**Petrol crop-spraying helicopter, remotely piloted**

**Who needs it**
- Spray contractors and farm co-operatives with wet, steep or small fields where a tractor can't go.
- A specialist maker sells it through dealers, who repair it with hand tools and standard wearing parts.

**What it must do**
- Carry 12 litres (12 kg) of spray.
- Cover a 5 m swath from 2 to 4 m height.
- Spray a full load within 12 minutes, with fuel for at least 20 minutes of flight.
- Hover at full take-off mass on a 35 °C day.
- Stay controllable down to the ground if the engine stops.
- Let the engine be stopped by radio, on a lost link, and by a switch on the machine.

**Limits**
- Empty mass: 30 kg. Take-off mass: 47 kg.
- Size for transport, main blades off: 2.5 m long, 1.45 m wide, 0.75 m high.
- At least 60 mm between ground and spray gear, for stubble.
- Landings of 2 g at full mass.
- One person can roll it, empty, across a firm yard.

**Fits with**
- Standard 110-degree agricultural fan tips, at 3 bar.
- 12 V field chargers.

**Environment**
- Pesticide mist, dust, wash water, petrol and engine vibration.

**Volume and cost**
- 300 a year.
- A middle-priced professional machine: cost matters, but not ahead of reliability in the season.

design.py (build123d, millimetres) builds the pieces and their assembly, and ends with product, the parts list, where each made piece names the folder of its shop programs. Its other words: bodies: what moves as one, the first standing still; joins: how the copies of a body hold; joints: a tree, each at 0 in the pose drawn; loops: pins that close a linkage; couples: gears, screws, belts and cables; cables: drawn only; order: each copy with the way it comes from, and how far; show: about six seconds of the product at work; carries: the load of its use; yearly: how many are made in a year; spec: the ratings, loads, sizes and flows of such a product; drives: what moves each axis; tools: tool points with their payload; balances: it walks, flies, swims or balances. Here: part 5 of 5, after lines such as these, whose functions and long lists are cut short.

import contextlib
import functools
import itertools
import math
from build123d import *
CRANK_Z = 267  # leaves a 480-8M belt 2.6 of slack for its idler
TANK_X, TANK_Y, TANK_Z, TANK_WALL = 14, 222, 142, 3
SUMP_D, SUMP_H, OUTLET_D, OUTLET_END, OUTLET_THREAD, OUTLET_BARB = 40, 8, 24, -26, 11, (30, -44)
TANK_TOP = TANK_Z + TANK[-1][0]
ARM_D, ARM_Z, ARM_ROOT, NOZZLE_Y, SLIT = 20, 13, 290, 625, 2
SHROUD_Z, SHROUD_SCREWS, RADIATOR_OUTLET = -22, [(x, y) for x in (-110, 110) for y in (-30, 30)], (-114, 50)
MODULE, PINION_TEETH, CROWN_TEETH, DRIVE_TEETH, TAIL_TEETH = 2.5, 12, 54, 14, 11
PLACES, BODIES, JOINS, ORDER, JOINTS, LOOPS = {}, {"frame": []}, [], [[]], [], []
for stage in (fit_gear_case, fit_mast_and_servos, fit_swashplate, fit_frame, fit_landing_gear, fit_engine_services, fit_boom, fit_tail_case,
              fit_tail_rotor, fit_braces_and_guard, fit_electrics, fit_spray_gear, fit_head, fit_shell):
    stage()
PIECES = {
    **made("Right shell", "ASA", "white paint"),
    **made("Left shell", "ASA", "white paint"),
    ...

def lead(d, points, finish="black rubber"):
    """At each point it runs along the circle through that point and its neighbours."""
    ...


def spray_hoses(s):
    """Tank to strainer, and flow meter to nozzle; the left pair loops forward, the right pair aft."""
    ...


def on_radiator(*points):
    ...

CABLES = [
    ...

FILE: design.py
    lead(14, [(-151, -60, CRANK_Z + 52), (-154, -67, 342), (-169, -101, 384), (-223, -124, 452), (-245, -93, 488), (-280, -56, 494)] + on_radiator((139, -50, 0))),
    lead(14, on_radiator((*RADIATOR_OUTLET, SHROUD_Z - 14), (-114, 52, -66)) + [(-470, 56, 304), (-420, 52, 279), (-372, 50, CRANK_Z + 8)]),
    lead(8, on_radiator((139, 50, 0), (160, 50, 0)) + [(-244, 48, 498), (-222, 48, 496)]),  # header bottle
    *spray_hoses(-1), *spray_hoses(1),
]

# At 7,500 rpm the clutch holds 30 N m against 11.7, and the sprags 60 against 16.4; the shoes swing out from 3,000 rpm. The belt pulls 370 N.
# The main rotor, at 1,190 rpm, lifts 47 kg at 8.5 degrees with 42 N m, and 700 N at 12 degrees.
# The tail rotor, at 6,800 rpm, must give 30 N in that hover and 49 N at peak torque; it gives 62 N. Each blade pulls 3 kN with its grip.
# In flight the boom's first modes lie at 27 to 33 Hz, between once and twice the rotor's 19.8. The braces buckle at 850 N and carry 370.
# The fans draw 0.13 m3/s through the radiator, which sheds 5.5 kW with the coolant at 100 C on a day of 35 C.
# Two 110-015 tips at 3 bar spray 1.2 litres a minute, so that the tanks last 10 minutes.
product = {
    "name": "Petrol crop-spraying helicopter, 12 litres",
    "yearly": 300,
    "pieces": PIECES,
    "bodies": BODIES,
    "joins": JOINS,
    "joints": JOINTS,
    "loops": LOOPS,
    "couples": [{"follows": "input shaft", "drive": "main rotor", "ratio": CROWN_TEETH / PINION_TEETH, "between": ["Pinion-1", "Crown gear-1"]},
                {"follows": "crankshaft", "drive": "input shaft", "between": ["Engine pulley-1", "Input pulley-1"], "belt": "Belt-1"},
                {"follows": "idler", "drive": "input shaft", "between": ["Idler roller-1", "Input pulley-1"], "belt": "Belt-1", "crossed": True},
                {"follows": "tail rotor", "drive": "input shaft", "ratio": DRIVE_TEETH / TAIL_TEETH, "between": ["Tail gear-1", "Drive gear-1"]}],
    "drives": [{"joint": "main rotor", "by": ["Engine-1", "Crankshaft-1"], "rated": 60, "peak": 70, "speed": 7140},  # 11.7 N m at 7,500 rpm through 6.3 : 1
               *({"joint": f"servo {k}", "by": [f"Swash servo-{k}", f"Swash horn-{k}"], "rated": 3, "peak": 6, "speed": 460} for k in (1, 2, 3)),
               {"joint": "throttle", "by": ["Small servo-1", "Small horn-1"], "rated": 1.2, "peak": 2.5, "speed": 700},
               {"joint": "tail servo", "by": ["Small servo-2", "Tail horn-1"], "rated": 1.2, "peak": 2.5, "speed": 700}],
    "tools": [{"on": "Spray beam-1", "at": [TANK_X, 0, TANK_Z], "payload_kg": 12}],
    "balances": True,
    "carries": [{"on": ["Spray tank-1", "Spray tank-2"], "newtons": 118}],
    # The generator charges the 12.8 V battery through its regulator, 28 A; the mean draw in flight is 16 A. The battery's heavy lead ends on the starter relay's stud, where the regulator joins it.
    # Main rail, 25 A peak: battery, 30 A fuse, master switch, power board. The charging socket joins it ahead of the switch.
    # The switch's three places: everything off; controls on with the ignition dead; run.
    # Servos, 12.8 V, each behind its own fuse: three swash servos (3 A, fuse 5 A), tail and throttle servos (1.5 A, fuse 3 A), with their pulses from the controller.
    # Coolant pump (1.5 A, fuse 3 A), on with the master switch. Spray pump (2.5 A, fuse 5 A), switched by Q1. Two fans (7 A, fuse 10 A), switched by Q4 with the ignition.
    # Ignition unit (1.5 A, fuse 3 A): its plus runs through the switch's second pole and Q2, so the switch, the radio or a lost link stops the engine.
    # 5 V, 1 A from U1 (fuse 2 A): flight controller, and from it radio, compass, antenna, flow meter, speed and coolant sensors and the starter relay's input.
    "cables": CABLES,
    "order": ORDER[0],
    "show": [{"move": {"servo 1": 0, "servo 2": 0, "servo 3": 0, "tail servo": 0, "throttle": 35, "main rotor": 360}, "seconds": 1.5},
             {"move": {"servo 1": 15, "servo 2": 15, "servo 3": 15, "tail servo": -45, "main rotor": 900}, "seconds": 1.1, "steady": True},
             {"move": {"servo 1": 42, "servo 2": 3, "servo 3": 3, "tail servo": 45, "main rotor": 1440}, "seconds": 1.1, "steady": True},
             {"move": {"servo 1": 15, "servo 2": 38, "servo 3": -5, "tail servo": 0, "main rotor": 1980}, "seconds": 1.1, "steady": True},
             {"move": {"servo 1": -42, "servo 2": -3, "servo 3": -3, "main rotor": 2340}, "seconds": 0.8, "steady": True},
             {"move": {"servo 1": -15, "servo 2": -15, "servo 3": -15, "throttle": -35, "main rotor": 2520}, "seconds": 0.9}],
    "spec": {"grams": 30000, "size": [None, None, 670], "volts": 12,
             "flows": [{"of": "water", "bar": 0, "in": [TANK_X, -TANK_Y, TANK_TOP], "out": [TANK_X, OUTLET_BARB[0] - 3 - TANK_Y, TANK_Z + OUTLET_BARB[1]], "bore": 6},  # tank to suction hose
                       {"of": "water", "bar": 4, "in": [TANK_X, 28 - NOZZLE_Y, TANK_Z + ARM_Z - 34], "out": [TANK_X, -NOZZLE_Y, TANK_Z + ARM_Z - 77], "bore": 5}]},  # feed hose to tip
}
